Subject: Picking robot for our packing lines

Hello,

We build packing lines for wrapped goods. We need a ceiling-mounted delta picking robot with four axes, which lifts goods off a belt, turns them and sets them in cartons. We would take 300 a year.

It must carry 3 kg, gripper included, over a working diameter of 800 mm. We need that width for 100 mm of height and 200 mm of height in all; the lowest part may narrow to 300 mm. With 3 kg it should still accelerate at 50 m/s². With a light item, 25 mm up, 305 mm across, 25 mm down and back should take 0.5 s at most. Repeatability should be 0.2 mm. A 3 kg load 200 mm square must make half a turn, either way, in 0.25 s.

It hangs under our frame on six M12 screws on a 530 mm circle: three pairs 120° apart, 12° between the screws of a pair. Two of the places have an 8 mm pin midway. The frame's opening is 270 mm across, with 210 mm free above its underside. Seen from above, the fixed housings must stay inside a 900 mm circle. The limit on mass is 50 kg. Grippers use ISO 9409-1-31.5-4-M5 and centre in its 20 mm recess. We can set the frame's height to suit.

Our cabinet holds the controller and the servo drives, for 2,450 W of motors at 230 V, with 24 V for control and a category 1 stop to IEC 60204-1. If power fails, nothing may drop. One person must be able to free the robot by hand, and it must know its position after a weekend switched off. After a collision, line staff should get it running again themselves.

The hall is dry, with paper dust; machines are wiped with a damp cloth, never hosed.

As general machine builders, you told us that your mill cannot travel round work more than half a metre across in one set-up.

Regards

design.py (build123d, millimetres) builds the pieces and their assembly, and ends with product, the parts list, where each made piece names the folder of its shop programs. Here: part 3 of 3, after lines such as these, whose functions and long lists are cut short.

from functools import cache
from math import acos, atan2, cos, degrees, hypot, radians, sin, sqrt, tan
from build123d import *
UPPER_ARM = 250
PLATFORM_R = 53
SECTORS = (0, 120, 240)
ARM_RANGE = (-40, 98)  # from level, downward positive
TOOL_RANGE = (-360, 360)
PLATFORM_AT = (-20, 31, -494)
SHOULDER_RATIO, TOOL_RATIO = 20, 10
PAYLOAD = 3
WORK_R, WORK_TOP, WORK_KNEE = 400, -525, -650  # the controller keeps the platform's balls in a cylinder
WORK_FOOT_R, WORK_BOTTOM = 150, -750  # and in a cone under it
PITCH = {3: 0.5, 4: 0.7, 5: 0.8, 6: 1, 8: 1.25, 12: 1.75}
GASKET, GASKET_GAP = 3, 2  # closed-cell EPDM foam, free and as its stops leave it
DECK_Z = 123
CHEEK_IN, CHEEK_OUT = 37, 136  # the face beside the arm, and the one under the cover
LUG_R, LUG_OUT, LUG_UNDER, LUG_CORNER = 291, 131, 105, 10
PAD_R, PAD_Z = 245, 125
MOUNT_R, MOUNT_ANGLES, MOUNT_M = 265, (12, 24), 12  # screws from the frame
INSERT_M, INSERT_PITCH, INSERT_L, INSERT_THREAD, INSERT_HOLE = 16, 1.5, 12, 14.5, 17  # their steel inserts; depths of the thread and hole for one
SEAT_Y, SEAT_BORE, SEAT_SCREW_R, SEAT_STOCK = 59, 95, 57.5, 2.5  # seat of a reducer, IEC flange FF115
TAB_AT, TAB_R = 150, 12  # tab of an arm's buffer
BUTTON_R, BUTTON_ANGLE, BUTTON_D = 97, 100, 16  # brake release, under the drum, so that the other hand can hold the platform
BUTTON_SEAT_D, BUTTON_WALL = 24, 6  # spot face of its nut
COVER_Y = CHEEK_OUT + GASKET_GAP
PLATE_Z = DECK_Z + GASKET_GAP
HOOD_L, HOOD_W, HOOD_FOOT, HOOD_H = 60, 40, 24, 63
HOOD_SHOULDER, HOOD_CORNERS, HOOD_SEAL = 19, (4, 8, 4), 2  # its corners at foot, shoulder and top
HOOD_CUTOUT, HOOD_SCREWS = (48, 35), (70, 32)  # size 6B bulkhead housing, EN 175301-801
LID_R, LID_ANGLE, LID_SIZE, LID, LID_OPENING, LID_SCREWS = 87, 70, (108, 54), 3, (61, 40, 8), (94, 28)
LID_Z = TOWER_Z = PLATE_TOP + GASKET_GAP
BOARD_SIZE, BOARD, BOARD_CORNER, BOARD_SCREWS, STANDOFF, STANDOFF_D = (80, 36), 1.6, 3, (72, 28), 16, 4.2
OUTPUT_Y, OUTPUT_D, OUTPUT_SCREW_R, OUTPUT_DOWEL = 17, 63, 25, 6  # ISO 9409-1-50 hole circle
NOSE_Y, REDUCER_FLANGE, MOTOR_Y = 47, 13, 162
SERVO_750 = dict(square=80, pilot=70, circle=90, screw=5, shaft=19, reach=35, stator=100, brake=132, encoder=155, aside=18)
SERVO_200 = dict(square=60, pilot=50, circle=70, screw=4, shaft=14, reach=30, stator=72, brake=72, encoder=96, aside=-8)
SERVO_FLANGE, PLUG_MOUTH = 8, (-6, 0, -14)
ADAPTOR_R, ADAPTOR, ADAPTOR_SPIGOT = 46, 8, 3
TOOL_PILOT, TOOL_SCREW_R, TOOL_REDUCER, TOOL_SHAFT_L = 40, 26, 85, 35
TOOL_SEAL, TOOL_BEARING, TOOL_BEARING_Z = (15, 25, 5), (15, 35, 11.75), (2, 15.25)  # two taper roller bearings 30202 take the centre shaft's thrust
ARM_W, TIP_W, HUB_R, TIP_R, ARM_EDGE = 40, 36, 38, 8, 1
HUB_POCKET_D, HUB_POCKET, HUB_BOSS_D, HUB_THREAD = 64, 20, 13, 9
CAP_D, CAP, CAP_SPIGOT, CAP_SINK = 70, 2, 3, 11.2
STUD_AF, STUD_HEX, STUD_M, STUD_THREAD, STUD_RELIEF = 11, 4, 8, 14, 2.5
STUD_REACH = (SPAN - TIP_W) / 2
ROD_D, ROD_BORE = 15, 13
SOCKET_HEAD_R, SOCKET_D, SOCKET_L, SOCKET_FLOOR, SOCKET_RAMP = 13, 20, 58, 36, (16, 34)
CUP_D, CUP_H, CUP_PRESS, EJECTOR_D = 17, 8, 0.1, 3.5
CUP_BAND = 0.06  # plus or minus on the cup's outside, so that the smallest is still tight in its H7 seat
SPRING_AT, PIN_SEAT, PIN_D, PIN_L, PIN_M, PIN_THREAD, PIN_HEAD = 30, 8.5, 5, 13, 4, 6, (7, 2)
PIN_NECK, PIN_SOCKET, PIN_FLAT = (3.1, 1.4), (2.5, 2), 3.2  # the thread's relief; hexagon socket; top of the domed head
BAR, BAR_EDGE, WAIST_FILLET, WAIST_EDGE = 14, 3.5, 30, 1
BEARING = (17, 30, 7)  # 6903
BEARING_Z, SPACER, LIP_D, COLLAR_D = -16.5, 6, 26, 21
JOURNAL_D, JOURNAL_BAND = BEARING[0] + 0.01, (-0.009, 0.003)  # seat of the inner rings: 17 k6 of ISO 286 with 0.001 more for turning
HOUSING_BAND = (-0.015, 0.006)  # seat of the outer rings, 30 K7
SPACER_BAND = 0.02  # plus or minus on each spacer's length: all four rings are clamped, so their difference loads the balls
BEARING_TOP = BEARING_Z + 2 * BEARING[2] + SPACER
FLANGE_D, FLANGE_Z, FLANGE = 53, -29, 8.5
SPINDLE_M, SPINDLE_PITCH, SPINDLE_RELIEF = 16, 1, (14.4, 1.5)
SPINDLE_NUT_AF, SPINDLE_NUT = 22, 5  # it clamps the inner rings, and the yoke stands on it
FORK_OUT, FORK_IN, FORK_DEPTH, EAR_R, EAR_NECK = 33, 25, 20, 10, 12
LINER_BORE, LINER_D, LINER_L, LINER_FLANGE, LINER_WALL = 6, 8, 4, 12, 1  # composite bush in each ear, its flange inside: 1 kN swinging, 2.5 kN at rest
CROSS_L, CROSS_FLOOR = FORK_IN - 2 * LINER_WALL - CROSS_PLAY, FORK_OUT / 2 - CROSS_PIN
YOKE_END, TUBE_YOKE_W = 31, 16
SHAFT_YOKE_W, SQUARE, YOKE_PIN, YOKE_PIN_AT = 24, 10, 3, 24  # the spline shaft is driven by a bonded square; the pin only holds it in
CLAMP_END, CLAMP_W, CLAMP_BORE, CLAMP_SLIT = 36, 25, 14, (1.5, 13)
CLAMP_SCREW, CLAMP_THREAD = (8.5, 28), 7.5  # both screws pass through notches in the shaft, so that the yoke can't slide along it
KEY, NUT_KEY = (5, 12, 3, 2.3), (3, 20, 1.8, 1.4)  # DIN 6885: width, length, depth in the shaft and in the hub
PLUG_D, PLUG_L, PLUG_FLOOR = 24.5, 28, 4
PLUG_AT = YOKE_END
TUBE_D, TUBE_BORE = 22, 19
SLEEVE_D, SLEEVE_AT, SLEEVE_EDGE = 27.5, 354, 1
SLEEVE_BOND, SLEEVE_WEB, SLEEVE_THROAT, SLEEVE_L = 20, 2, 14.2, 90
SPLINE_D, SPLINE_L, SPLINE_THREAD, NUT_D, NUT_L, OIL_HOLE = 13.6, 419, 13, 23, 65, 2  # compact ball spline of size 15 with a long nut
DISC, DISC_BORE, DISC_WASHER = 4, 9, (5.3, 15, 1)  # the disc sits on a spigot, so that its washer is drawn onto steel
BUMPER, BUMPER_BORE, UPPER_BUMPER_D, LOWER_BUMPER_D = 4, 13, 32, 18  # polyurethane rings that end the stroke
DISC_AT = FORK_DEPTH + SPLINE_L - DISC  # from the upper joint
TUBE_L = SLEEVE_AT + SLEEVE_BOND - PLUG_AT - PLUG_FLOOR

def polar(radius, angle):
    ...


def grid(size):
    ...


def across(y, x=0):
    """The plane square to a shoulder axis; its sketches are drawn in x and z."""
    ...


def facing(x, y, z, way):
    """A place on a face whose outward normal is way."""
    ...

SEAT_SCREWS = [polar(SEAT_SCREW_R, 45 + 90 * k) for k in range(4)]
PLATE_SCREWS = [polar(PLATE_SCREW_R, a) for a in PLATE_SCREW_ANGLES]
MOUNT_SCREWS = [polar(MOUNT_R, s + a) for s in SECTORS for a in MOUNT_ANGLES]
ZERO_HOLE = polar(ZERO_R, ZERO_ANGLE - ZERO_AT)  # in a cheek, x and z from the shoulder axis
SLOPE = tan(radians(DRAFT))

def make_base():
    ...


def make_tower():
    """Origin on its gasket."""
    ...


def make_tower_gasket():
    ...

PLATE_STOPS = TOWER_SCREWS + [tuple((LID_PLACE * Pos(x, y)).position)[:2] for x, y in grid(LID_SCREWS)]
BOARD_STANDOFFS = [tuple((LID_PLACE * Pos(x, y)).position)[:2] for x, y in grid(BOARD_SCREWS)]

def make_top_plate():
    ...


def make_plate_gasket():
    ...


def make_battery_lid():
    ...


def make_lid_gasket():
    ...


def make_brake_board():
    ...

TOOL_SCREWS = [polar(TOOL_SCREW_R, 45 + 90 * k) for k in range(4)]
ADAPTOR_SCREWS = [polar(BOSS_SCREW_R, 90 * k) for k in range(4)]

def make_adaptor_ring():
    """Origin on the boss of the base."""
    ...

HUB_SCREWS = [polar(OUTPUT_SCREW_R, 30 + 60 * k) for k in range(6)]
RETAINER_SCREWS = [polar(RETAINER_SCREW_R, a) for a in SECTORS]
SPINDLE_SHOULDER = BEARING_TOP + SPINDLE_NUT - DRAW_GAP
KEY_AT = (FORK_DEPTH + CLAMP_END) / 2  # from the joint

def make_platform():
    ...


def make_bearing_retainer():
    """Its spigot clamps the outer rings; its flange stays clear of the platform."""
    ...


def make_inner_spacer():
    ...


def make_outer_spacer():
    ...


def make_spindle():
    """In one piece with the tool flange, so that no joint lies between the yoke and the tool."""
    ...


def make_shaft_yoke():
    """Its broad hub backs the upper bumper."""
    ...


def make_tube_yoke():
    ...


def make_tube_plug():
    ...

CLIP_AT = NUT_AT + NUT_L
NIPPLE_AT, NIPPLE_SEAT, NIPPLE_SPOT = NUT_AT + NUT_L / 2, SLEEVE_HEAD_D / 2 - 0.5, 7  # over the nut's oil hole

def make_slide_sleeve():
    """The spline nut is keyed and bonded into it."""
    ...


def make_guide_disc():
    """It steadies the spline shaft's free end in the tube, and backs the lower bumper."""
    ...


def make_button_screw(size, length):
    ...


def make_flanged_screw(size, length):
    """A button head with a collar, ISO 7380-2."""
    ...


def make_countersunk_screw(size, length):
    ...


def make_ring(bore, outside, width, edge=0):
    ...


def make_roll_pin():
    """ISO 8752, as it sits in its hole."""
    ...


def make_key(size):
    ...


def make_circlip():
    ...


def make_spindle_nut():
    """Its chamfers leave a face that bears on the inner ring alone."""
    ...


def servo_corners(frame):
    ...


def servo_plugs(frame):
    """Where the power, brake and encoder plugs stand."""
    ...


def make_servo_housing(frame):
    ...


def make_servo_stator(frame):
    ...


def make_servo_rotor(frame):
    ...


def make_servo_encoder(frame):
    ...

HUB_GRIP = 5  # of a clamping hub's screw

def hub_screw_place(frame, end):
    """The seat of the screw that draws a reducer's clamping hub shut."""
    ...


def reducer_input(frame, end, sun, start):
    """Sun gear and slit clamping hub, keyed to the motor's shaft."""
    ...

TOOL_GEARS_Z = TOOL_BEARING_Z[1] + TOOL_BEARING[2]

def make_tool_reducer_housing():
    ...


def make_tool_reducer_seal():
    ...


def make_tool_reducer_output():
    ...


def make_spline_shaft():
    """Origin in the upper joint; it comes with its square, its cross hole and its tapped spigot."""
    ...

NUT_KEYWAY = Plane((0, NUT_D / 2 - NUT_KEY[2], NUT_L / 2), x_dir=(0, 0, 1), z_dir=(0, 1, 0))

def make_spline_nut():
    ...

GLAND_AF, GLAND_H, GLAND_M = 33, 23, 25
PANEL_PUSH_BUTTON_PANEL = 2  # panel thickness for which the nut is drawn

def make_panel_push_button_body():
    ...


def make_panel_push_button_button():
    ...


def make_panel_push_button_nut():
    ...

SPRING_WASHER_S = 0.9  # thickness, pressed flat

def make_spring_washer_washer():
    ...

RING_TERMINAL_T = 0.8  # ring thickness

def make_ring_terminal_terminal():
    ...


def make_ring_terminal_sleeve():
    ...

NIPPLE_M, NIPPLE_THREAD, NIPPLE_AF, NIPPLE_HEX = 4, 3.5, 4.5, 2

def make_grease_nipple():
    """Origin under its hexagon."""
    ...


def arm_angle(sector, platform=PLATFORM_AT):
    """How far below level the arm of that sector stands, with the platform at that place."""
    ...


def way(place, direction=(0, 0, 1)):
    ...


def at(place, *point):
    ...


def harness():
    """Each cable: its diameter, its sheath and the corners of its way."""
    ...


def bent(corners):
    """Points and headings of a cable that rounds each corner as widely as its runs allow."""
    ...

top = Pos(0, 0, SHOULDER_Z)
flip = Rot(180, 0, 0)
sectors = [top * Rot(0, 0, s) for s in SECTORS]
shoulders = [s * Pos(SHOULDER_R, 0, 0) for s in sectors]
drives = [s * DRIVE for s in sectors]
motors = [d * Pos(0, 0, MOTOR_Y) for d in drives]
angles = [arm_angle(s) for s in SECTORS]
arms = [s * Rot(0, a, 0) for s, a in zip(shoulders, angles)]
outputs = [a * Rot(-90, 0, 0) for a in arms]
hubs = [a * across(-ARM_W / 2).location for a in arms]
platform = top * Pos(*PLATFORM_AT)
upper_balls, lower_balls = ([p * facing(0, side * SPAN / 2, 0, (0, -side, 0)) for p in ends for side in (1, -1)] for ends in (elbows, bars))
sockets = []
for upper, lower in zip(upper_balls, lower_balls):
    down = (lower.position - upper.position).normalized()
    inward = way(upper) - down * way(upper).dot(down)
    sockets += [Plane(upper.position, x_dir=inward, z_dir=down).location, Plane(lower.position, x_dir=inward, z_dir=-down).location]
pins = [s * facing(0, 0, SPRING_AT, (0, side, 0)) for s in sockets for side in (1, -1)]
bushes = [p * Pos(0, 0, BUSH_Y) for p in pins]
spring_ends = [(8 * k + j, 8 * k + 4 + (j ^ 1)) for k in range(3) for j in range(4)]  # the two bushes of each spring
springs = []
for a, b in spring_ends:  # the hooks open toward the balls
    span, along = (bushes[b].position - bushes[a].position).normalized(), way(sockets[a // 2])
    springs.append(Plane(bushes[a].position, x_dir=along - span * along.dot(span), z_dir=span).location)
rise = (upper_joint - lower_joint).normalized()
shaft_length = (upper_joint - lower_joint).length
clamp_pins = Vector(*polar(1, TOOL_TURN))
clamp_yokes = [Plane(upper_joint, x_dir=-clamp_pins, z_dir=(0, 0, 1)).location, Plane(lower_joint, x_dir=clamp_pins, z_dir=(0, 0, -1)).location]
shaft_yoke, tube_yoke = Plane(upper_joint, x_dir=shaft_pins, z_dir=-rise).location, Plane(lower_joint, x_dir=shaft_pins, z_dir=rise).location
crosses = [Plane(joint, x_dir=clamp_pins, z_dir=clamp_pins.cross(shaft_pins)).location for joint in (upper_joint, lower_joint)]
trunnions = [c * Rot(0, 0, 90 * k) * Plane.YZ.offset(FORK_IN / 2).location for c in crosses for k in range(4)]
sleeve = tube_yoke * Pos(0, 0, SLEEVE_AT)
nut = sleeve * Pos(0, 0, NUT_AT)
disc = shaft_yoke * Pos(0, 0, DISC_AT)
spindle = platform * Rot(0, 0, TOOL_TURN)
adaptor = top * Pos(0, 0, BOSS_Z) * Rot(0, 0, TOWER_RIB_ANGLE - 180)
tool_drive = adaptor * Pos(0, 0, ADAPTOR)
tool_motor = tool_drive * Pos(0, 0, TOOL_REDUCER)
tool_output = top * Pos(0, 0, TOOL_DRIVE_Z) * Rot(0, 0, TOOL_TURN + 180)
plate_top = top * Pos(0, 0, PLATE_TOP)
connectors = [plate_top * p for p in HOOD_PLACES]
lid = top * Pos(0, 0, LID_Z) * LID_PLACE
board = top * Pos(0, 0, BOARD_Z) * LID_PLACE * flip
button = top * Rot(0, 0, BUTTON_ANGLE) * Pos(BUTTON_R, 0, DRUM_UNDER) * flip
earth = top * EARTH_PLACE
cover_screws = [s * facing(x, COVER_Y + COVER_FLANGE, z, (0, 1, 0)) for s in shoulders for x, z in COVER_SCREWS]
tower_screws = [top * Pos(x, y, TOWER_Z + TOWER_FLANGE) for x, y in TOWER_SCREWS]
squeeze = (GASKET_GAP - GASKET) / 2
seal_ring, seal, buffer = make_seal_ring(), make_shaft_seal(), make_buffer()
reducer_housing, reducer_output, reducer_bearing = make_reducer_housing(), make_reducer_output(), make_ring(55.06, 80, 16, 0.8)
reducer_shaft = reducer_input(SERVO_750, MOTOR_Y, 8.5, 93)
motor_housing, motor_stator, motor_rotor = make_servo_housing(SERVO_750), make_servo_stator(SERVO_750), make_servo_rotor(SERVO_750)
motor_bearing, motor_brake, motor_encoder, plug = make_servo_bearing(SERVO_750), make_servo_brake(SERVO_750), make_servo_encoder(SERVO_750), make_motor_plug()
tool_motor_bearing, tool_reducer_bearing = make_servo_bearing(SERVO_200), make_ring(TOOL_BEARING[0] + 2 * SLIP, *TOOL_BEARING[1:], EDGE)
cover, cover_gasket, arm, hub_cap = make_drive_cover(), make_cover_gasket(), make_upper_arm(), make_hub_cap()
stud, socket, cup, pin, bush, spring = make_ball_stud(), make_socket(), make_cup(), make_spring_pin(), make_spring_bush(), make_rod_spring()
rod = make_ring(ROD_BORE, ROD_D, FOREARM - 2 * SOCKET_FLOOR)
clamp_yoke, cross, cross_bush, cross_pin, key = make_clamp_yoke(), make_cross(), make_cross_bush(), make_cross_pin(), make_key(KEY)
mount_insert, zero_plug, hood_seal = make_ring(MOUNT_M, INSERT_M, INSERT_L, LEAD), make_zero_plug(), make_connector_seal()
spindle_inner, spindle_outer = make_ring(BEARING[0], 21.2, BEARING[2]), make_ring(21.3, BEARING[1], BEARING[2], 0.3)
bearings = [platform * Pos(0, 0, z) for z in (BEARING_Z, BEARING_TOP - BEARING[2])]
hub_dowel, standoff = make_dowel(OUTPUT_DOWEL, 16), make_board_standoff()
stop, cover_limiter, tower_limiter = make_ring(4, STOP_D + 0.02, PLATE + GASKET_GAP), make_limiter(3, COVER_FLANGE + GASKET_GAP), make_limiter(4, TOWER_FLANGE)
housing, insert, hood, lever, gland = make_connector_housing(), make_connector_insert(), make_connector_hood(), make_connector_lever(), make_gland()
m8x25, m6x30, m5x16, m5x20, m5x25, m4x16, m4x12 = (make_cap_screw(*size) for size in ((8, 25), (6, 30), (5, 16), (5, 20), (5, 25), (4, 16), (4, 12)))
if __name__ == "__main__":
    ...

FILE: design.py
    b3x8, b4x8, b4x10, b4x12, b5x12 = (make_button_screw(*size) for size in ((3, 8), (4, 8), (4, 10), (4, 12), (5, 12)))
    f3x12, f4x10 = make_flanged_screw(3, 12), make_flanged_screw(4, 10)
    c5x12, c3x10 = make_countersunk_screw(5, 12), make_countersunk_screw(3, 10)

    assembly = Compound(children=[
        top * make_base(),  # Base-1
        *[top * Pos(x, y, PAD_Z - INSERT_L - 0.2) * mount_insert for x, y in MOUNT_SCREWS],  # Mount insert
        *[s * facing(ZERO_HOLE[0], CHEEK_IN - (ZERO_HOLE[1] + 6) * SLOPE, ZERO_HOLE[1], (0, -1, 0)) * zero_plug for s in shoulders],  # Zero plug
        *[d * seal_ring for d in drives],  # Seal ring
        *[d * Pos(0, 0, CHEEK_IN + 0.3) * seal for d in drives],  # Shaft seal
        *[s * Pos(TAB_AT, 0, LUG_UNDER) * flip * buffer for s in sectors],  # Arm buffer
        *[d * reducer_housing for d in drives],  # Reducer housing
        *[d * Pos(0, 0, z) * reducer_bearing for d in drives for z in (50, 68)],  # Reducer bearing
        *[o * reducer_output for o in outputs],  # Reducer output
        *[d * reducer_shaft for d in drives],  # Reducer input
        *[d * Pos(x, y, SEAT_Y + REDUCER_FLANGE) * m8x25 for d in drives for x, y in SEAT_SCREWS],  # Reducer screw
        *[d * hub_screw_place(SERVO_750, MOTOR_Y) * m5x16 for d in drives],  # Reducer clamp screw
        *[m * motor_housing for m in motors],  # Motor housing
        *[m * motor_stator for m in motors],  # Motor stator
        *[m * motor_rotor for m in motors],  # Motor rotor
        *[m * Pos(0, 0, z) * motor_bearing for m in motors for z in (1, SERVO_750["stator"] - 13)],  # Motor bearing
        *[m * motor_brake for m in motors],  # Motor brake
        *[m * motor_encoder for m in motors],  # Motor encoder
        *[m * Pos(*p) * plug for m in motors for p in servo_plugs(SERVO_750)],  # Motor plug
        *[m * Pos(x, y, SERVO_FLANGE) * m5x16 for m in motors for x, y in servo_corners(SERVO_750)],  # Motor screw
        *[s * across(COVER_Y - squeeze).location * cover_gasket for s in shoulders],  # Cover gasket
        *[s * cover for s in shoulders],  # Drive cover
        *[p * cover_limiter for p in cover_screws],  # Cover limiter
        *[p * f3x12 for p in cover_screws],  # Cover screw
        *[a * arm for a in arms],  # Upper arm
        *[o * Pos(OUTPUT_SCREW_R, 0, OUTPUT_Y - 8) * hub_dowel for o in outputs],  # Hub dowel
        *[h * Pos(x, y, -HUB_POCKET) * m6x30 for h in hubs for x, y in HUB_SCREWS],  # Hub screw
        *[h * hub_cap for h in hubs],  # Hub cap
        *[h * Pos(0, 0, CAP) * c5x12 for h in hubs],  # Hub cap screw
        *[b * stud for b in upper_balls + lower_balls],  # Ball stud
        *[s * Pos(0, 0, SOCKET_FLOOR) * rod for s in sockets[::2]],  # Rod tube
        *[s * socket for s in sockets],  # Socket
        *[s * Rot(0, 90, 0) * cup for s in sockets],  # Cup
        *[p * Pos(0, 0, PIN_SEAT) * pin for p in pins],  # Spring pin
        *[b * bush for b in bushes],  # Spring bush
        *[s * spring for s in springs],  # Rod spring
        platform * make_platform(),  # Platform-1
        *[b * spindle_inner for b in bearings],  # Spindle bearing inner ring
        *[b * spindle_outer for b in bearings],  # Spindle bearing outer ring
        bearings[0] * Pos(0, 0, BEARING[2]) * make_inner_spacer(),  # Inner spacer-1
        bearings[0] * Pos(0, 0, BEARING[2]) * make_outer_spacer(),  # Outer spacer-1
        platform * make_bearing_retainer(),  # Bearing retainer-1
        *[platform * Pos(x, y, BAR / 2) * c3x10 for x, y in RETAINER_SCREWS],  # Retainer screw
        spindle * make_spindle(),  # Spindle-1
        spindle * Pos(0, 0, BEARING_TOP) * make_spindle_nut(),  # Spindle nut-1
        *[y * clamp_yoke for y in clamp_yokes],  # Clamp yoke
        *[y * Plane((0, CLAMP_BORE / 2 - KEY[2], KEY_AT), x_dir=(0, 0, 1), z_dir=(0, 1, 0)).location * key for y in clamp_yokes],  # Key
        *[y * facing(side * CLAMP_SCREW[0], CLAMP_W / 2, CLAMP_SCREW[1], (0, 1, 0)) * m5x25 for y in clamp_yokes for side in (1, -1)],  # Clamp screw
        *[c * cross for c in crosses],  # Cross
        *[t * flip * cross_bush for t in trunnions],  # Cross bush
        *[t * Pos(0, 0, CROSS_FLOOR - FORK_IN / 2) * cross_pin for t in trunnions],  # Cross pin
        shaft_yoke * make_shaft_yoke(),  # Shaft yoke-1
        shaft_yoke * facing(0, SHAFT_YOKE_W / 2, YOKE_PIN_AT, (0, 1, 0)) * make_roll_pin(),  # Yoke pin-1
        shaft_yoke * make_spline_shaft(),  # Spline shaft-1
        shaft_yoke * Pos(0, 0, YOKE_END) * make_ring(BUMPER_BORE, UPPER_BUMPER_D, BUMPER),  # Upper bumper-1
        disc * Pos(0, 0, -BUMPER) * make_ring(BUMPER_BORE, LOWER_BUMPER_D, BUMPER),  # Lower bumper-1
        disc * make_guide_disc(),  # Guide disc-1
        disc * Pos(0, 0, DISC) * make_ring(*DISC_WASHER),  # Disc washer-1
        disc * Pos(0, 0, DISC + DISC_WASHER[2]) * b5x12,  # Disc screw-1
        sleeve * make_slide_sleeve(),  # Slide sleeve-1
        nut * make_spline_nut(),  # Spline nut-1
        nut * NUT_KEYWAY.location * make_key(NUT_KEY),  # Nut key-1

        sleeve * facing(0, -NIPPLE_SEAT, NIPPLE_AT, (0, -1, 0)) * make_grease_nipple(),  # Grease nipple-1
        sleeve * Pos(0, 0, CLIP_AT + 0.05) * make_circlip(),  # Sleeve circlip-1
        tube_yoke * Pos(0, 0, PLUG_AT + PLUG_FLOOR) * make_ring(TUBE_BORE, TUBE_D, TUBE_L),  # Centre tube-1
        tube_yoke * make_tube_plug(),  # Tube plug-1
        tube_yoke * make_tube_yoke(),  # Tube yoke-1
        tube_yoke * Pos(0, 0, PLUG_AT + PLUG_FLOOR) * c5x12,  # Plug screw-1
        adaptor * make_adaptor_ring(),  # Adaptor ring-1
        *[tool_drive * Pos(x, y) * m5x20 for x, y in ADAPTOR_SCREWS],  # Adaptor screw
        *[adaptor * Pos(x, y, -ADAPTOR_SPIGOT) * flip * m5x20 for x, y in TOOL_SCREWS],  # Tool reducer screw
        tool_drive * make_tool_reducer_housing(),  # Tool reducer housing-1
        *[tool_drive * Pos(0, 0, z) * tool_reducer_bearing for z in TOOL_BEARING_Z],  # Tool reducer bearing
        tool_drive * Pos(0, 0, TOOL_BEARING_Z[0] - TOOL_SEAL[2]) * make_tool_reducer_seal(),  # Tool reducer seal-1
        tool_output * make_tool_reducer_output(),  # Tool reducer output-1
        tool_drive * reducer_input(SERVO_200, TOOL_REDUCER, 2.5, TOOL_GEARS_Z + 8),  # Tool reducer input-1
        tool_drive * hub_screw_place(SERVO_200, TOOL_REDUCER) * m4x12,  # Tool reducer clamp screw-1
        tool_motor * make_servo_housing(SERVO_200),  # Tool motor housing-1
        tool_motor * make_servo_stator(SERVO_200),  # Tool motor stator-1
        tool_motor * make_servo_rotor(SERVO_200),  # Tool motor rotor-1
        *[tool_motor * Pos(0, 0, z) * tool_motor_bearing for z in (1, SERVO_200["stator"] - 13)],  # Tool motor bearing
        tool_motor * make_servo_encoder(SERVO_200),  # Tool motor encoder-1
        *[tool_motor * Pos(*p) * plug for p in servo_plugs(SERVO_200)[::2]],  # Tool motor plug
        *[tool_motor * Pos(x, y, SERVO_FLANGE) * m4x16 for x, y in servo_corners(SERVO_200)],  # Tool motor screw
        earth * make_ring_terminal_terminal(),  # Earth terminal-1
        earth * make_ring_terminal_sleeve(),  # Earth terminal sleeve-1
        earth * Pos(0, 0, RING_TERMINAL_T) * make_spring_washer_washer(),  # Earth washer-1
        earth * Pos(0, 0, RING_TERMINAL_T + SPRING_WASHER_S) * b4x8,  # Earth screw-1
        top * Pos(0, 0, DECK_Z + squeeze) * make_plate_gasket(),  # Plate gasket-1
        top * Pos(0, 0, PLATE_Z) * make_top_plate(),  # Top plate-1
        *[top * Pos(x, y, PLATE_Z) * stop for x, y in PLATE_STOPS],  # Plate standoff
        *[plate_top * Pos(x, y) * b4x12 for x, y in PLATE_SCREWS],  # Plate screw
        *[c * housing for c in connectors],  # Connector housing
        *[c * insert for c in connectors],  # Connector insert
        *[c * Pos(0, 0, HOOD_FOOT - HOOD_SEAL) * hood_seal for c in connectors],  # Connector seal
        *[c * Pos(0, 0, HOOD_FOOT) * hood for c in connectors],  # Connector hood
        *[c * Rot(0, 0, turn) * lever for c in connectors for turn in (0, 180)],  # Connector lever
        *[c * Pos(0, 0, HOOD_FOOT + HOOD_H) * Rot(0, 0, 50) * gland for c in connectors],  # Cable gland
        *[c * Pos(x, y, 4) * b4x10 for c in connectors for x, y in grid(HOOD_SCREWS)],  # Connector screw
        button * make_panel_push_button_body(),  # Brake button body-1
        button * make_panel_push_button_button(),  # Brake button cap-1
        button * Pos(0, 0, PANEL_PUSH_BUTTON_PANEL - BUTTON_WALL) * make_panel_push_button_nut(),  # Brake button nut-1
        lid * Pos(0, 0, -GASKET - squeeze) * make_lid_gasket(),  # Lid gasket-1
        lid * make_battery_lid(),  # Battery lid-1
        *[lid * Pos(x, y, LID) * b4x8 for x, y in grid(LID_SCREWS)],  # Lid screw
        *[plate_top * Pos(x, y) * flip * standoff for x, y in BOARD_STANDOFFS],  # Board standoff
        board * make_brake_board(),  # Brake board-1
        *[board * Pos(x, y, BOARD) * b3x8 for x, y in grid(BOARD_SCREWS)],  # Board screw
        plate_top * Pos(0, 0, squeeze) * make_tower_gasket(),  # Tower gasket-1
        top * Pos(0, 0, TOWER_Z) * make_tower(),  # Tower-1
        *[p * tower_limiter for p in tower_screws],  # Tower limiter
        *[p * f4x10 for p in tower_screws],  # Tower screw
    ])

    def made(name, material, finish, **more):
        return {name: {"folder": name.lower().replace(" ", "_"), "material": material, "finish": finish, **more}}

    def unit(name, parts):
        """The parts of one bought unit: material, finish, grams and, if any, threads."""
        return {part: {"bought": name, "material": m, "finish": f, "grams": g, **({"threads": t[0]} if t else {})} for part, (m, f, g, *t) in parts.items()}

    def thread(size, start, end, male=False, pitch=None):
        return {"male": male, "d": size, "pitch": pitch or PITCH[size], "from": list(start), "to": list(end)}

    def taps(size, places, start, end):
        return [thread(size, (x, y, start), (x, y, end)) for x, y in places]

    def hub_thread(frame, end):
        place = hub_screw_place(frame, end)
        return [thread(frame["screw"], at(place, 0, 0, -HUB_GRIP - CLAMP_SLIT[0]), at(place, 0, 0, -4 * frame["screw"]))]

    def copies(name, first, count=1):
        """Copies of a piece; first counts from 0."""
        return [f"{name}-{first + k + 1}" for k in range(count)]

    def put(names, side, travel, **more):
        return {"put": [names] if isinstance(names, str) else names, "from": list(side), "travel": travel, **more}

    WHITE, BLACK, ANODISED, BRIGHT, GREY = "#e4e6e8 plastic", "#1c1d20 paint", "#1c1d20 anodised", "aluminium", "#6c6e6d paint"
    AL, AL_HARD, STAINLESS, FOAM = "aluminium 6061-T6", "aluminium 7075-T6", "stainless steel 303", "foam"
    UPWARD, DOWNWARD = (0, 0, 1), (0, 0, -1)

    pieces = {
        **made("Base", "aluminium A356", BLACK),
        **made("Seal ring", AL, BRIGHT),
        **made("Drive cover", "ABS V0", WHITE),
        **made("Cover gasket", FOAM, "black rubber"),
        **made("Tower", "ABS V0", WHITE),
        **made("Top plate", "aluminium 5052-H32", BLACK),
        **made("Plate gasket", FOAM, "black rubber"),
        **made("Battery lid", "aluminium 5052-H32", BLACK),
        **made("Lid gasket", FOAM, "black rubber"),
        **made("Tower gasket", FOAM, "black rubber"),
        **made("Brake board", "FR4", "green"),
        **made("Adaptor ring", AL, BRIGHT),
        **made("Upper arm", AL, ANODISED),
        **made("Hub cap", AL, ANODISED),
        **made("Ball stud", "stainless steel 420", "polished stainless steel", threads=[thread(STUD_M, (0, 0, STUD_REACH + STUD_RELIEF), (0, 0, STUD_REACH + STUD_THREAD), True)]),
        **made("Socket", AL, ANODISED, threads=[thread(PIN_M, (0, PIN_SEAT, SPRING_AT), (0, -PIN_SEAT, SPRING_AT))]),
        **made("Cup", "acetal (POM)", "#c9ccd0 plastic"),
        **made("Spring pin", "stainless steel 304", "stainless steel", threads=[thread(PIN_M, (0, 0, -PIN_NECK[1]), (0, 0, -PIN_THREAD), True)]),
        **made("Spring bush", "acetal (POM)", "#cdbf9f plastic"),
        **made("Platform", AL, BRIGHT, threads=[thread(STUD_M, *[at(Rot(0, 0, s), PLATFORM_R, side * TIP_W / 2, 0) for side in (1, -1)]) for s in SECTORS]),
        **made("Bearing retainer", AL, BRIGHT),
        **made("Inner spacer", STAINLESS, "stainless steel"),
        **made("Outer spacer", STAINLESS, "stainless steel"),
        **made("Spindle", STAINLESS, "stainless steel", threads=[thread(SPINDLE_M, (0, 0, BEARING_TOP), (0, 0, SPINDLE_SHOULDER), True, SPINDLE_PITCH)]),
        **made("Clamp yoke", AL_HARD, BRIGHT),
        **made("Shaft yoke", AL_HARD, BRIGHT),
        **made("Tube yoke", AL_HARD, BRIGHT),
        **made("Cross", STAINLESS, "stainless steel"),
        **made("Tube plug", AL_HARD, ANODISED),
        **made("Slide sleeve", AL, ANODISED),
        **made("Guide disc", "acetal (POM)", "white plastic"),
        **unit("planetary reducer 90, two stages, 20 to 1, flange output, 1 arcmin, 130 N m", {
            "Reducer housing": ("steel", "dark grey paint", 2150, taps(5, servo_corners(SERVO_750), MOTOR_Y, MOTOR_Y - 12)),
            "Reducer bearing": ("steel", "bright steel", 270),
            "Reducer output": ("steel", "bright steel", 1350, taps(6, HUB_SCREWS, OUTPUT_Y, OUTPUT_Y + 15)),
            "Reducer input": ("steel", "bright steel", 190, hub_thread(SERVO_750, MOTOR_Y))}),
        **unit("AC servo motor 750 W, 230 V, 80 flange, 2.39 N m, 3000 rpm, with 24 V spring brake, absolute encoder and thermal protector", {
            "Motor housing": ("aluminium", "black paint", 520),
            "Motor stator": ("steel", "copper", 1080),
            "Motor rotor": ("steel", "bright steel", 680),
            "Motor bearing": ("steel", "bright steel", 85),
            "Motor brake": ("steel", "dark grey paint", 600),
            "Motor encoder": ("PBT", "red plastic", 90),
            "Motor plug": ("PBT", "black plastic", 8)}),
        **unit("planetary reducer 60, 10 to 1, 18 N m, sealed, taper roller output bearings for 2.4 kN of thrust, keyed shaft 14 ordered with two notches", {
            "Tool reducer housing": ("steel", "dark grey paint", 680, taps(4, servo_corners(SERVO_200), TOOL_REDUCER, TOOL_REDUCER - 12) + taps(5, TOOL_SCREWS, 0, 10)),
            "Tool reducer bearing": ("steel", "bright steel", 53),
            "Tool reducer seal": ("rubber NBR", "black rubber", 3),
            "Tool reducer output": ("steel", "bright steel", 245),
            "Tool reducer input": ("steel", "bright steel", 90, hub_thread(SERVO_200, TOOL_REDUCER))}),
        **unit("AC servo motor 200 W, 230 V, 60 flange, 0.64 N m, 3000 rpm, with absolute encoder and thermal protector", {
            "Tool motor housing": ("aluminium", "black paint", 230),
            "Tool motor stator": ("steel", "copper", 360),
            "Tool motor rotor": ("steel", "bright steel", 230),
            "Tool motor bearing": ("steel", "bright steel", 35),
            "Tool motor encoder": ("PBT", "red plastic", 60),
            "Tool motor plug": ("PBT", "black plastic", 8)}),
        **unit(f"ball spline size 15, shaft {SPLINE_D} x {SPLINE_L} with machined ends, long sealed nut {NUT_D} x {NUT_L} with keyway and oil hole, 48 N m running, 86 N m at rest", {
            "Spline shaft": ("steel", "blackened steel", 470, taps(5, [(0, 0)], FORK_DEPTH + SPLINE_L, FORK_DEPTH + SPLINE_L - SPLINE_THREAD)),
            "Spline nut": ("steel", "bright steel", 110)}),
        **unit("heavy-duty rectangular connector 6B, coded, earth and two modules (8 x 16 A 400 V for power, 12 x 10 A for signals), sealed bulkhead housing with two levers, hood", {
            "Connector housing": ("aluminium", GREY, 75),
            "Connector insert": ("PC", "light grey plastic", 70),
            "Connector seal": ("rubber", "black rubber", 2),
            "Connector hood": ("aluminium", GREY, 110, [thread(GLAND_M, (0, 0, HOOD_H), (0, 0, HOOD_H - 6), pitch=1.5)]),
            "Connector lever": ("stainless steel", "stainless steel", 22)}),
        **unit("brass cable gland M25 x 1.5, cable 12 to 18 mm, IP68", {"Cable gland": ("brass", "nickel", 72, [thread(GLAND_M, (0, 0, 0), (0, 0, -7), True, 1.5)])}),
        **unit("panel push button 16 mm, momentary, flush, 3 A", {
            "Brake button body": ("stainless steel 304", "stainless steel", 13.7, [thread(BUTTON_D, (0, 0, 0), (0, 0, -15), True, 1)]),
            "Brake button cap": ("stainless steel 304", "stainless steel", 2.3),
            "Brake button nut": ("nickel brass", "nickel", 2.4, [thread(BUTTON_D, (0, 0, -2), (0, 0, -5), pitch=1)])}),
        **unit("rotary shaft seal 63 x 80 x 8, type A, nbr", {"Shaft seal": ("rubber", "black rubber", 34)}),
        **unit("polyurethane stop buffer 20 x 15 with stud M6", {"Arm buffer": ("rubber", "black rubber", 13, [thread(6, (0, 0, 0), (0, 0, -15), True)])}),
        **unit(f"carbon fibre tube {ROD_D} x {ROD_BORE}, woven, cut to length", {"Rod tube": ("carbon fibre", "#565b63 plastic", 38)}),
        **unit(f"carbon fibre tube {TUBE_D} x {TUBE_BORE}, woven, cut to length", {"Centre tube": ("carbon fibre", "#6a6d73 plastic", 51)}),
        **unit("parallel key DIN6885 A 5 x 5 x 12, steel C45", {"Key": ("steel C45", "bright steel", 2.14)}),
        **unit("parallel key DIN6885 A 3 x 3 x 20, steel C45", {"Nut key": ("steel C45", "bright steel", 1.36)}),
        **unit("thin hexagon lock nut M16 x 1, 22 across flats, 5 high, nickel-plated steel", {
            "Spindle nut": ("steel", "nickel", 8, [thread(SPINDLE_M, (0, 0, 0), (0, 0, SPINDLE_NUT), pitch=SPINDLE_PITCH)])}),
        **unit("flanged button head screw ISO 7380-2 M3 x 12, A2, with a polyamide locking patch", {
            "Cover screw": ("stainless steel 304", "stainless steel", 0.9, [thread(3, (0, 0, 0), (0, 0, -12), True)])}),
        **unit("flanged button head screw ISO 7380-2 M4 x 10, A2, with a polyamide locking patch all round", {
            "Tower screw": ("stainless steel 304", "stainless steel", 1.6, [thread(4, (0, 0, 0), (0, 0, -10), True)])}),
        **unit("grease nipple M4, straight, for linear guides", {"Grease nipple": ("brass", "nickel", 0.9, [thread(NIPPLE_M, (0, 0, -NIPPLE_THREAD), (0, 0, 0), True)])}),
        **unit("flanged composite bush 6 x 8 x 4, flange 12", {"Cross bush": ("mild steel strip with sintered bronze and PTFE lining", "tin-plated steel", 1.13)}),
        **unit("hardened and ground dowel pin 6 g6 x 12, one end domed, stainless", {"Cross pin": ("stainless steel 440C, hardened", "stainless steel", 2.6)}),
        **unit("polyurethane washer 13 x 32 x 4, 90 Shore A", {"Upper bumper": ("rubber", "black rubber", 3.2)}),
        **unit("polyurethane washer 13 x 18 x 4, 90 Shore A", {"Lower bumper": ("rubber", "black rubber", 0.55)}),
        **unit("large or penny washer ISO7093 M5, 15 x 1, zinc steel", {"Disc washer": ("mild steel", "zinc steel", 1.21)}),
        **unit("rubber blanking plug for a hole of 8", {"Zero plug": ("rubber", "black rubber", 0.6)}),
        **unit("solid steel thread insert M12 in M16 x 1.5, 12 long, precoated with high-strength locking adhesive", {
            "Mount insert": ("steel", "zinc steel", 8, [thread(INSERT_M, (0, 0, INSERT_L), (0, 0, 0), True, INSERT_PITCH), thread(MOUNT_M, (0, 0, INSERT_L), (0, 0, 0))])}),
        "Sleeve circlip": {"bought": "bore circlip DIN 472 23 x 1.2, groove 24.1 x 1.3", "material": "spring steel", "finish": "blackened spring steel", "grams": 1.3, "flexible": True},
        **unit("split compression limiter for M3, 3.4 x 5 x 6, stainless", {"Cover limiter": ("stainless steel 304", "stainless steel", 0.5)}),
        **unit("split compression limiter for M4, 4.5 x 6 x 3, stainless", {"Tower limiter": ("stainless steel 304", "stainless steel", 0.3)}),
        **unit("self-clinching standoff M3 x 16, through thread, steel, drawn without its head", {"Board standoff": ("zinc steel", "zinc steel", 1.03, taps(3, [(0, 0)], STANDOFF, STANDOFF - 10))}),
        **unit("spring lock washer M4, DIN 127 B, 4.1 x 7.6 x 0.9", {"Earth washer": ("zinc steel", "zinc steel", 0.186)}),
        **unit("crimp ring terminal M4, blue, 1.5-2.5 mm2", {"Earth terminal": ("copper, tinned", "tin", 0.74), "Earth terminal sleeve": ("pvc", "blue plastic", 0.09)}),
        "Rod spring": {"bought": "extension spring 1.6 x 9.5, 31 coils, stainless, long open hooks in line, free length 84 inside the hooks, 3.7 N/mm, initial tension 30 N",
                       "material": "stainless spring steel 301", "finish": "stainless steel", "grams": 13.5, "flexible": True},  # stretched to 93, it pulls 63 N, and 86 N while it is hooked on
        "Yoke pin": {"bought": "slotted spring pin ISO 8752 3 x 24, heavy duty, 6.32 kN", "material": "spring steel", "finish": "oiled spring steel", "grams": 0.8, "flexible": True},
        **{name: {"bought": size} for name, size in {
            "Spindle bearing inner ring": "BEARING 6903", "Spindle bearing outer ring": "BEARING 6903",
            "Hub dowel": "ISO2338 6x16", "Plate standoff": "STANDOFF M4x8",
            "Reducer screw": "ISO4762 M8x25", "Hub screw": "ISO4762 M6x30", "Motor screw": "ISO4762 M5x16", "Reducer clamp screw": "ISO4762 M5x16", "Tool reducer clamp screw": "ISO4762 M4x12", "Adaptor screw": "ISO4762 M5x20",
            "Clamp screw": "ISO4762 M5x25", "Tool reducer screw": "ISO4762 M5x20", "Tool motor screw": "ISO4762 M4x16",
            "Board screw": "ISO7380 M3x8", "Earth screw": "ISO7380 M4x8",
            "Connector screw": "ISO7380 M4x10", "Lid screw": "ISO7380 M4x8", "Disc screw": "ISO7380 M5x12", "Plate screw": "ISO7380 M4x12",
            "Hub cap screw": "ISO10642 M5x12", "Plug screw": "ISO10642 M5x12", "Retainer screw": "ISO10642 M3x10"}.items()},
    }
    for name in ("Plate", "Lid", "Connector", "Hub cap", "Retainer", "Clamp", "Plug"):  # those that lie open are A2
        pieces[f"{name} screw"]["finish"] = "stainless steel"
    pieces["Upper arm"]["threads"] = [thread(STUD_M, (UPPER_ARM, TIP_W / 2, 0), (UPPER_ARM, -TIP_W / 2, 0))]

    # ---- bodies, joints and drives
    # The screws of the covers and the tower go in dry, since anaerobic locker cracks ABS; their polyamide patch locks and seals them.
    # Every other thread gets medium thread locker, which also seals the through holes of top plate and base, and has cured before the covers go on.
    # Both faces of the adaptor ring get flange sealant; the connector housings and the button come with seals of their own. None is drawn
    # An arm has its whole range only while the others move with it: the controller holds the platform inside its workspace, and lifts it higher only to park, at jog speed.
    # Above and below the workspace the centre shaft has over 40 mm of stroke left, more than the robot coasts from 3 m/s when the power fails.
    # Then it meets its bumpers; they, its bushes, bonds and notched shafts and the fourth reducer bear the 2 kN of all three drives.
    bodies, joints, loops, couples, joins, drive_list = {"frame": ["Base-1"]}, [], [], [], [], []

    def hinge(name, on, moves, place, direction=UPWARD, **more):
        joints.append({"name": name, "type": "hinge", "on": on, "moves": moves, "at": list(place.position), "axis": list(way(place, direction)), **more})

    for k, angle in enumerate(angles):
        n = k + 1
        bodies[f"arm {n}"] = [f"{name}-{n}" for name in ("Upper arm", "Reducer output", "Hub dowel", "Hub cap", "Hub cap screw")] + copies("Hub screw", 6 * k, 6) + copies("Ball stud", 2 * k, 2)
        bodies[f"rotor {n}"] = [f"Motor rotor-{n}", f"Reducer input-{n}", f"Reducer clamp screw-{n}"]
        hinge(f"axis {n}", "frame", f"arm {n}", drives[k], range=[round(limit - angle, 1) for limit in ARM_RANGE])
        hinge(f"motor {n}", "frame", f"rotor {n}", motors[k])
        couples.append({"follows": f"motor {n}", "drive": f"axis {n}", "ratio": SHOULDER_RATIO, "between": [f"Reducer input-{n}", f"Reducer output-{n}"], "unit": True})
        drive_list.append({"joint": f"axis {n}", "by": [f"Motor stator-{n}", f"Motor rotor-{n}"], "rated": 45, "peak": 130, "speed": 900, "brake": True})
        joins += [[f"Seal ring-{n}", "Base-1", "press"], [f"Shaft seal-{n}", f"Seal ring-{n}", "press"], [f"Hub dowel-{n}", f"Reducer output-{n}", "press"],
                  [f"Motor rotor-{n}", f"Reducer input-{n}", "clamp"], [f"Zero plug-{n}", "Base-1", "press"]]

    rods = [f"rod {k + 1}{side}" for k in range(3) for side in "ab"]
    for k, name in enumerate(rods):
        bodies[name] = copies("Rod tube", k) + copies("Socket", 2 * k, 2) + copies("Cup", 2 * k, 2) + copies("Spring pin", 4 * k, 4) + copies("Spring bush", 4 * k, 4)
        joints.append({"name": f"elbow {name[4:]}", "type": "ball", "on": f"arm {k // 2 + 1}", "moves": name, "at": list(upper_balls[k].position), "axis": list(way(upper_balls[k]))})
        if k:
            loops.append({"type": "ball", "between": [name, "platform"], "at": list(lower_balls[k].position), "axis": list(way(lower_balls[k]))})
        for n in (2 * k + 1, 2 * k + 2):
            joins += [[f"Socket-{n}", f"Rod tube-{k + 1}", "glue"], [f"Cup-{n}", f"Socket-{n}", "press"]]
    joints.append({"name": "wrist 1a", "type": "ball", "on": rods[0], "moves": "platform", "at": list(lower_balls[0].position), "axis": list(way(lower_balls[0]))})

    for k, (a, b) in enumerate(spring_ends):  # the rods stay parallel, so a spring swings on its bushes and keeps its length
        bodies[f"spring {k + 1}"] = copies("Rod spring", k)
        hinge(f"hook {k + 1}", rods[a // 4], f"spring {k + 1}", bushes[a])
        loops.append({"between": [f"spring {k + 1}", rods[b // 4]], "at": list(bushes[b].position), "axis": list(way(bushes[b]))})

    def pair(name, first):
        """The two bushes or pins of one yoke; first counts from 0."""
        return [f"{name}-{first + k + 1}" for k in (0, 2)]

    bodies |= {
        "platform": ["Platform-1", "Outer spacer-1", "Bearing retainer-1", *copies("Retainer screw", 0, 3), *copies("Spindle bearing outer ring", 0, 2), *copies("Ball stud", 6, 6)],
        "rotor 4": ["Tool motor rotor-1", "Tool reducer input-1", "Tool reducer clamp screw-1"],
        "drive yoke": ["Clamp yoke-1", "Tool reducer output-1", "Key-1", *copies("Clamp screw", 0, 2), *pair("Cross bush", 0)],
        "upper cross": ["Cross-1", *copies("Cross pin", 0, 4)],
        "spline shaft": ["Spline shaft-1", "Shaft yoke-1", "Yoke pin-1", "Upper bumper-1", "Lower bumper-1", "Guide disc-1", "Disc washer-1", "Disc screw-1", *pair("Cross bush", 1)],
        "centre tube": ["Centre tube-1", "Slide sleeve-1", "Spline nut-1", "Nut key-1", "Grease nipple-1", "Sleeve circlip-1", "Tube plug-1", "Tube yoke-1", "Plug screw-1", *pair("Cross bush", 5)],
        "lower cross": ["Cross-2", *copies("Cross pin", 4, 4)],
        "spindle": ["Spindle-1", "Spindle nut-1", "Clamp yoke-2", "Key-2", "Inner spacer-1", *copies("Clamp screw", 2, 2), *copies("Spindle bearing inner ring", 0, 2), *pair("Cross bush", 4)],
        "brake button": ["Brake button cap-1"],
    }
    shortest, longest = SLEEVE_AT + SLEEVE_L + BUMPER + YOKE_END, SLEEVE_AT + SLEEVE_BOND - BUMPER + DISC_AT
    stroke = [round(shortest - shaft_length, 2), round(longest - shaft_length, 2)]
    hinge("axis 4", "frame", "drive yoke", tool_output, range=list(TOOL_RANGE))
    hinge("motor 4", "frame", "rotor 4", tool_motor)
    hinge("upper joint a", "drive yoke", "upper cross", crosses[0], (1, 0, 0))
    hinge("upper joint b", "upper cross", "spline shaft", crosses[0], (0, 1, 0))
    joints.append({"name": "telescope", "type": "slide", "on": "spline shaft", "moves": "centre tube", "at": at(sleeve, 0, 0, NIPPLE_AT), "axis": list(-rise), "range": stroke})
    hinge("lower joint b", "centre tube", "lower cross", crosses[1], (0, 1, 0))
    hinge("tool spindle", "platform", "spindle", spindle)
    loops += [{"between": ["lower cross", "spindle"], "at": at(t, 0, 0, (LINER_L - LINER_WALL) / 2), "axis": list(clamp_pins)} for t in trunnions[4::2]]
    joints.append({"name": "brake release", "type": "slide", "on": "frame", "moves": "brake button", "at": at(button, 0, 0, 2), "axis": UPWARD, "range": [0, 2.5]})
    couples.append({"follows": "motor 4", "drive": "axis 4", "ratio": TOOL_RATIO, "between": ["Tool reducer input-1", "Tool reducer output-1"], "unit": True})
    drive_list.append({"joint": "axis 4", "by": ["Tool motor stator-1", "Tool motor rotor-1"], "rated": 6, "peak": 17, "speed": 1800, "brake": False})
    ear_of = ["Clamp yoke-1", "Shaft yoke-1"] * 2 + ["Clamp yoke-2", "Tube yoke-1"] * 2
    for k, ear in enumerate(ear_of):  # the bushes are sold oversize, and drawn as they sit
        joins += [[f"Cross bush-{k + 1}", ear, "press"], [f"Cross pin-{k + 1}", f"Cross-{k // 4 + 1}", "press"]]
    joins += [
        ["Tool motor rotor-1", "Tool reducer input-1", "clamp"], ["Clamp yoke-1", "Tool reducer output-1", "clamp"], ["Clamp yoke-2", "Spindle-1", "clamp"],
        ["Yoke pin-1", "Shaft yoke-1", "press"], ["Upper bumper-1", "Spline shaft-1", "press"], ["Lower bumper-1", "Spline shaft-1", "press"],
        ["Centre tube-1", "Slide sleeve-1", "glue"], ["Centre tube-1", "Tube plug-1", "glue"],  # epoxy
        ["Spline shaft-1", "Shaft yoke-1", "glue"], ["Spline nut-1", "Slide sleeve-1", "glue"], ["Tube plug-1", "Tube yoke-1", "glue"],  # retaining compound takes up the play of square, key and tongue
        *[[name, "Base-1", "glue"] for name in copies("Mount insert", 0, 6)],  # their adhesive keeps them in when a frame screw is undone
        *[[f"Spindle bearing {ring} ring-{n}", seat, "press"] for ring, seat in (("inner", "Spindle-1"), ("outer", "Platform-1")) for n in (1, 2)],  # k6 and K7; the bore is drawn at nominal size
        *[[name, "Top plate-1", "press"] for name in copies("Plate standoff", 0, 8) + copies("Board standoff", 0, 4)],
        *[[name, f"Drive cover-{k + 1}", "press"] for k in range(3) for name in copies("Cover limiter", 4 * k, 4)],  # the limiters spring into their holes, and are drawn as they sit
        *[[name, "Tower-1", "press"] for name in copies("Tower limiter", 0, 4)],
    ]

    # ---- order of assembly
    # The shaft seals go on after the reducers, over a fitting cone. The sockets of a rod are bonded in a jig that holds their faces in one plane.
    # Top plate, connectors, board and harness are wired on the bench. With the plate held 80 above its seat the earth lead is screwed down and the button plugged in;
    # as it is lowered the motors' leads are drawn out through the cheeks, and the fourth motor's stand up through the notch.
    # The centre shaft goes on and comes off from below: axis 4 is turned until the upper yoke's screws face the gap over an arm, where a straight driver passes under the drum.
    order = [{"put": ["Base-1"]}, put(copies("Mount insert", 0, 6), UPWARD, 15), put(copies("Arm buffer", 0, 3), DOWNWARD, 20),
             put(["Brake button body-1", "Brake button cap-1"], DOWNWARD, 40), put("Brake button nut-1", UPWARD, 50)]
    for k, drive in enumerate(drives):
        n, out = k + 1, way(drive)
        order += [
            put([f"Reducer housing-{n}", f"Reducer output-{n}", f"Reducer input-{n}", *copies("Reducer bearing", 2 * k, 2)], out, 130), put(copies("Reducer screw", 4 * k, 4), out, 30),
            {"group": f"seal {n}", "steps": [{"put": [f"Seal ring-{n}"]}, put(f"Shaft seal-{n}", -out, 12)]}, put(f"@seal {n}", -out, 32), put(f"Zero plug-{n}", -out, 10),
            put([f"Motor {part}-{n}" for part in ("housing", "stator", "rotor", "brake", "encoder")] + copies("Motor bearing", 2 * k, 2) + copies("Motor plug", 3 * k, 3), out, 45),
            put(copies("Motor screw", 4 * k, 4), out, 20), put(f"Reducer clamp screw-{n}", way(drive, (0, 1, 0)), 55),
            put(f"Hub dowel-{n}", -out, 12), put(f"Upper arm-{n}", -out, 15), put(copies("Hub screw", 6 * k, 6), -out, 52), put(f"Hub cap-{n}", -out, 8), put(f"Hub cap screw-{n}", -out, 15),
            *[put(f"Ball stud-{j + 1}", -way(upper_balls[j]), 18) for j in (2 * k, 2 * k + 1)],
        ]

    def one_by_one(name, first, side, travel):
        return [put(copy, side * way(trunnions[j]), travel) for copy, j in zip(pair(name, first), (first, first + 2))]

    def joint_group(k, yoke, place, *more):
        """The bushes go into the ears from inside, the cross between their flanges, the pins through them from outside."""
        first = 4 * k
        return {"group": f"universal joint {k + 1}", "steps": [
            {"put": [f"Clamp yoke-{k + 1}"]}, *one_by_one("Cross bush", first, -1, 6), put(f"Cross-{k + 1}", -way(clamp_yokes[k]), 25), *one_by_one("Cross pin", first, 1, 15),
            {"group": f"fork {k + 1}", "steps": [{"put": [yoke]}, *more, *one_by_one("Cross bush", first + 1, -1, 6)]}, put(f"@fork {k + 1}", way(place), 30), *one_by_one("Cross pin", first + 1, 1, 15)]}

    side = way(sleeve, (0, 1, 0))
    order += [
        put(["Earth terminal-1", "Earth terminal sleeve-1"], UPWARD, 40), put("Earth washer-1", UPWARD, 40), put("Earth screw-1", UPWARD, 40),
        {"group": "top", "steps": [
            {"put": ["Top plate-1"]}, put(copies("Plate standoff", 0, 8), DOWNWARD, 12), put(copies("Board standoff", 0, 4), UPWARD, 20),
            put("Brake board-1", DOWNWARD, 25), put(copies("Board screw", 0, 4), DOWNWARD, 12),
            *[put([f"Connector {part}-{k + 1}" for part in ("housing", "insert", "seal", "hood")] + copies("Connector lever", 2 * k, 2), UPWARD, 10) for k in range(2)],
            put(copies("Connector screw", 0, 8), UPWARD, 40), put(copies("Cable gland", 0, 2), UPWARD, 12)]},
        put("Plate gasket-1", UPWARD, 20), put("@top", UPWARD, 80), put(copies("Plate screw", 0, 6), UPWARD, 20),
        joint_group(0, "Shaft yoke-1", shaft_yoke), joint_group(1, "Tube yoke-1", tube_yoke, put("Tube plug-1", rise, 10), put("Plug screw-1", rise, 40)),
        {"group": "centre shaft", "steps": [
            {"put": ["Slide sleeve-1"]}, {"group": "nut", "steps": [{"put": ["Spline nut-1"]}, put("Nut key-1", side, 5)]}, put("@nut", rise, 72), put("Sleeve circlip-1", rise, 8),
            put("Grease nipple-1", -side, 10), put("Spline shaft-1", rise, 410),
            put("Lower bumper-1", -rise, 10), put("Guide disc-1", -rise, 10), put("Disc washer-1", -rise, 10), put("Disc screw-1", -rise, 20), put("Centre tube-1", -rise, 335),
            put("Upper bumper-1", rise, 20), put("@universal joint 1", rise, 15), put("Yoke pin-1", way(shaft_yoke, (0, 1, 0)), 28), put("@universal joint 2", -rise, 30)]},
        {"group": "fourth drive", "steps": [
            {"put": ["Tool reducer housing-1", "Tool reducer output-1", "Tool reducer input-1", "Tool reducer seal-1", *copies("Tool reducer bearing", 0, 2)]},
            put("Adaptor ring-1", DOWNWARD, 45), put(copies("Tool reducer screw", 0, 4), DOWNWARD, 25), put("Key-1", way(clamp_yokes[0], (0, 1, 0)), 8)]},
        put("@fourth drive", UPWARD, 100), put(copies("Adaptor screw", 0, 4), UPWARD, 100),
        put([f"Tool motor {part}-1" for part in ("housing", "stator", "rotor", "encoder")] + copies("Tool motor bearing", 0, 2) + copies("Tool motor plug", 0, 2), UPWARD, 40),
        put(copies("Tool motor screw", 0, 4), UPWARD, 20), put("Tool reducer clamp screw-1", way(tool_drive, (0, 1, 0)), 45),
        put("Lid gasket-1", UPWARD, 10), put("Battery lid-1", UPWARD, 10), put(copies("Lid screw", 0, 4), UPWARD, 15),
        put("@centre shaft", DOWNWARD, 170), put(copies("Clamp screw", 0, 2), way(clamp_yokes[0], (0, 1, 0)), 30),
        {"group": "platform", "steps": [
            {"put": ["Platform-1"]}, put(["Spindle bearing inner ring-1", "Spindle bearing outer ring-1"], UPWARD, 30), put(["Inner spacer-1", "Outer spacer-1"], UPWARD, 25),
            put(["Spindle bearing inner ring-2", "Spindle bearing outer ring-2"], UPWARD, 15), put("Spindle-1", DOWNWARD, 45), put("Spindle nut-1", UPWARD, 25),
            put("Bearing retainer-1", UPWARD, 25), put(copies("Retainer screw", 0, 3), UPWARD, 15), put("Key-2", way(clamp_yokes[1], (0, 1, 0)), 8),
            *[put(f"Ball stud-{j + 7}", -way(ball), 15) for j, ball in enumerate(lower_balls)]]},
        put("@platform", DOWNWARD, 20), put(copies("Clamp screw", 2, 2), way(clamp_yokes[1], (0, 1, 0)), 30),
    ]
    for k, name in enumerate(rods):
        steps = [{"put": copies("Rod tube", k)}]
        for j in (2 * k, 2 * k + 1):
            steps += [put(f"Socket-{j + 1}", -way(sockets[j]), 28), put(f"Cup-{j + 1}", way(sockets[j], (1, 0, 0)), 12)]
            steps += [put(f"Spring {part}-{i + 1}", way(pins[i]), travel) for i in (2 * j, 2 * j + 1) for part, travel in (("bush", 8), ("pin", 22))]
        order += [{"group": name, "steps": steps}, put(f"@{name}", way(sockets[2 * k], (-1, 0, 0)), 9)]
        if k % 2:  # the pair is held on its balls, and gets its springs
            order += [put(f"Rod spring-{j + 1}", way(springs[j], (1, 0, 0)), 20) for j in range(2 * k - 2, 2 * k + 2)]
    for k, drive in enumerate(drives):
        order += [{"group": f"cover {k + 1}", "steps": [{"put": [f"Drive cover-{k + 1}"]}, put(copies("Cover limiter", 4 * k, 4), -way(drive), 10)]},
                  put(f"Cover gasket-{k + 1}", way(drive), 200), put(f"@cover {k + 1}", way(drive), 200), put(copies("Cover screw", 4 * k, 4), way(drive), 15)]
    order += [{"group": "tower", "steps": [{"put": ["Tower-1"]}, put(copies("Tower limiter", 0, 4), DOWNWARD, 6)]},
              put("Tower gasket-1", UPWARD, 170), put("@tower", UPWARD, 170), put(copies("Tower screw", 0, 4), UPWARD, 12)]

    # Rails, all from the controller's cabinet, which holds the breaker, the four servo drives, the 24 V fuse (2 A), the stop button and the contactors:
    #   230 V three-phase from each drive, by the power connector: 4.8 A (14 A peak) to each shoulder motor on 4 x 0.75 mm2, 1.6 A (4.9 A peak)
    #     to the fourth on 4 x 0.34 mm2; earth on 1.5 mm2 to its screw in the base. The connector earths its own housing and the top plate.
    #   24 V, 1.2 A, by the power connector to the board: a steady line for the release button and a line that the brake contactor switches.
    #     A 3.4 Ah battery in the cabinet, with a 2 A fuse of its own, backs up the button's line alone.
    #     Either opens the three brakes (0.4 A each, 2 x 0.34 mm2) through a diode; a 33 V suppressor across each coil lets its brake close within 20 ms.
    #   5 V, 0.15 A and a serial pair from each drive, by the signal connector, to its encoder on 3 shielded pairs; the encoder reports the winding's thermal protector.
    #   3.6 V, 0.2 mA from the cell, through a diode and a resistor, to the signal connector, where it is bridged to the third pair of each encoder cable.
    #     The cell is changed from above, with the power on; no lead is fast to the lid. Only the three brakes' plugs are alike, and they share one rail.
    #   The stop button and the guard's door give a stop of category 1 (IEC 60204-1): the drives brake along the path, and a safety relay then drops the brake contactor and cuts their torque.
    #     Without torque the drives short their windings: that slows the arms until the brakes bite when the power fails, and lets the platform sink slowly while the release button is held.
    # The cables are tied to one another in the chamber and along the drives; the ties are not drawn
    cables = [{"d": d, "finish": sheath, "through": [["frame", at(top, *point), list(heading)] for point, heading in bent(corners)]} for d, sheath, corners in harness()]

    def go(x, y, z, turn, seconds):
        return {"move": {**{f"axis {k + 1}": round(arm_angle(s, (x, y, z)) - angles[k], 1) for k, s in enumerate(SECTORS)}, "axis 4": turn}, "seconds": seconds}

    CARRY, BELT, CARTON = (WORK_TOP + WORK_KNEE) / 2, (WORK_R - 20, WORK_KNEE), (WORK_FOOT_R, WORK_BOTTOM)
    show = []

    for (radius, low), bearing, turn in ((BELT, 190, -90), (BELT, 10, 90), (BELT, 280, 180), (CARTON, 100, 0)):
        x, y = polar(radius, bearing)
        show += [go(x, y, CARRY, turn, 0.7), go(x, y, low, turn, 0.3), go(x, y, CARRY, turn, 0.3)]
    show.append(go(*PLATFORM_AT, 0, 0.7))

    def spacer_length(radius):
        return {"datums": [[radius, 0, 0]], "features": [{"at": [radius, 0, SPACER], "place": SPACER_BAND}]}

    def seat_size(diameter, z, band, **more):
        return {"features": [{"at": [diameter / 2, 0, z], "size": list(band), **more}]}

    tolerances = {
        "Inner spacer": spacer_length((BEARING[0] + COLLAR_D) / 4),
        "Outer spacer": spacer_length((LIP_D + BEARING[1]) / 4),
        "Spindle": seat_size(JOURNAL_D, BEARING_Z + BEARING[2] / 2, JOURNAL_BAND, ra=0.8),
        "Platform": seat_size(BEARING[1], BEARING_Z + BEARING[2] / 2, HOUSING_BAND, ra=0.8),
        "Cup": seat_size(CUP_D + CUP_PRESS, -CUP_H / 2, (-CUP_BAND, CUP_BAND)),
    }

    product = {
        "name": "Four-axis delta picking robot, 800 mm, 3 kg",
        "yearly": 300,
        "pieces": pieces,
        "bodies": bodies,
        "joins": joins,
        "joints": joints,
        "loops": loops,
        "couples": couples,
        "stops": [{"joint": "telescope", "at": stroke[0], "between": ["Slide sleeve-1", "Upper bumper-1"]}, {"joint": "telescope", "at": stroke[1], "between": ["Slide sleeve-1", "Lower bumper-1"]}],
        "springs": [{"copy": f"Rod spring-{k + 1}", "from": [rods[a // 4], list(bushes[a].position)], "to": [rods[b // 4], list(bushes[b].position)]} for k, (a, b) in enumerate(spring_ends)],
        "drives": drive_list,
        "tools": [{"on": "Spindle-1", "at": at(spindle, 0, 0, FLANGE_Z), "payload_kg": PAYLOAD}],
        "cables": cables,
        "tolerances": tolerances,
        "order": order,
        "show": show,
        "stands": False,
        "mounted": ["Base-1"],
        "spec": {"grams": 45000, "volts": 230, "watts": 2450},
    }
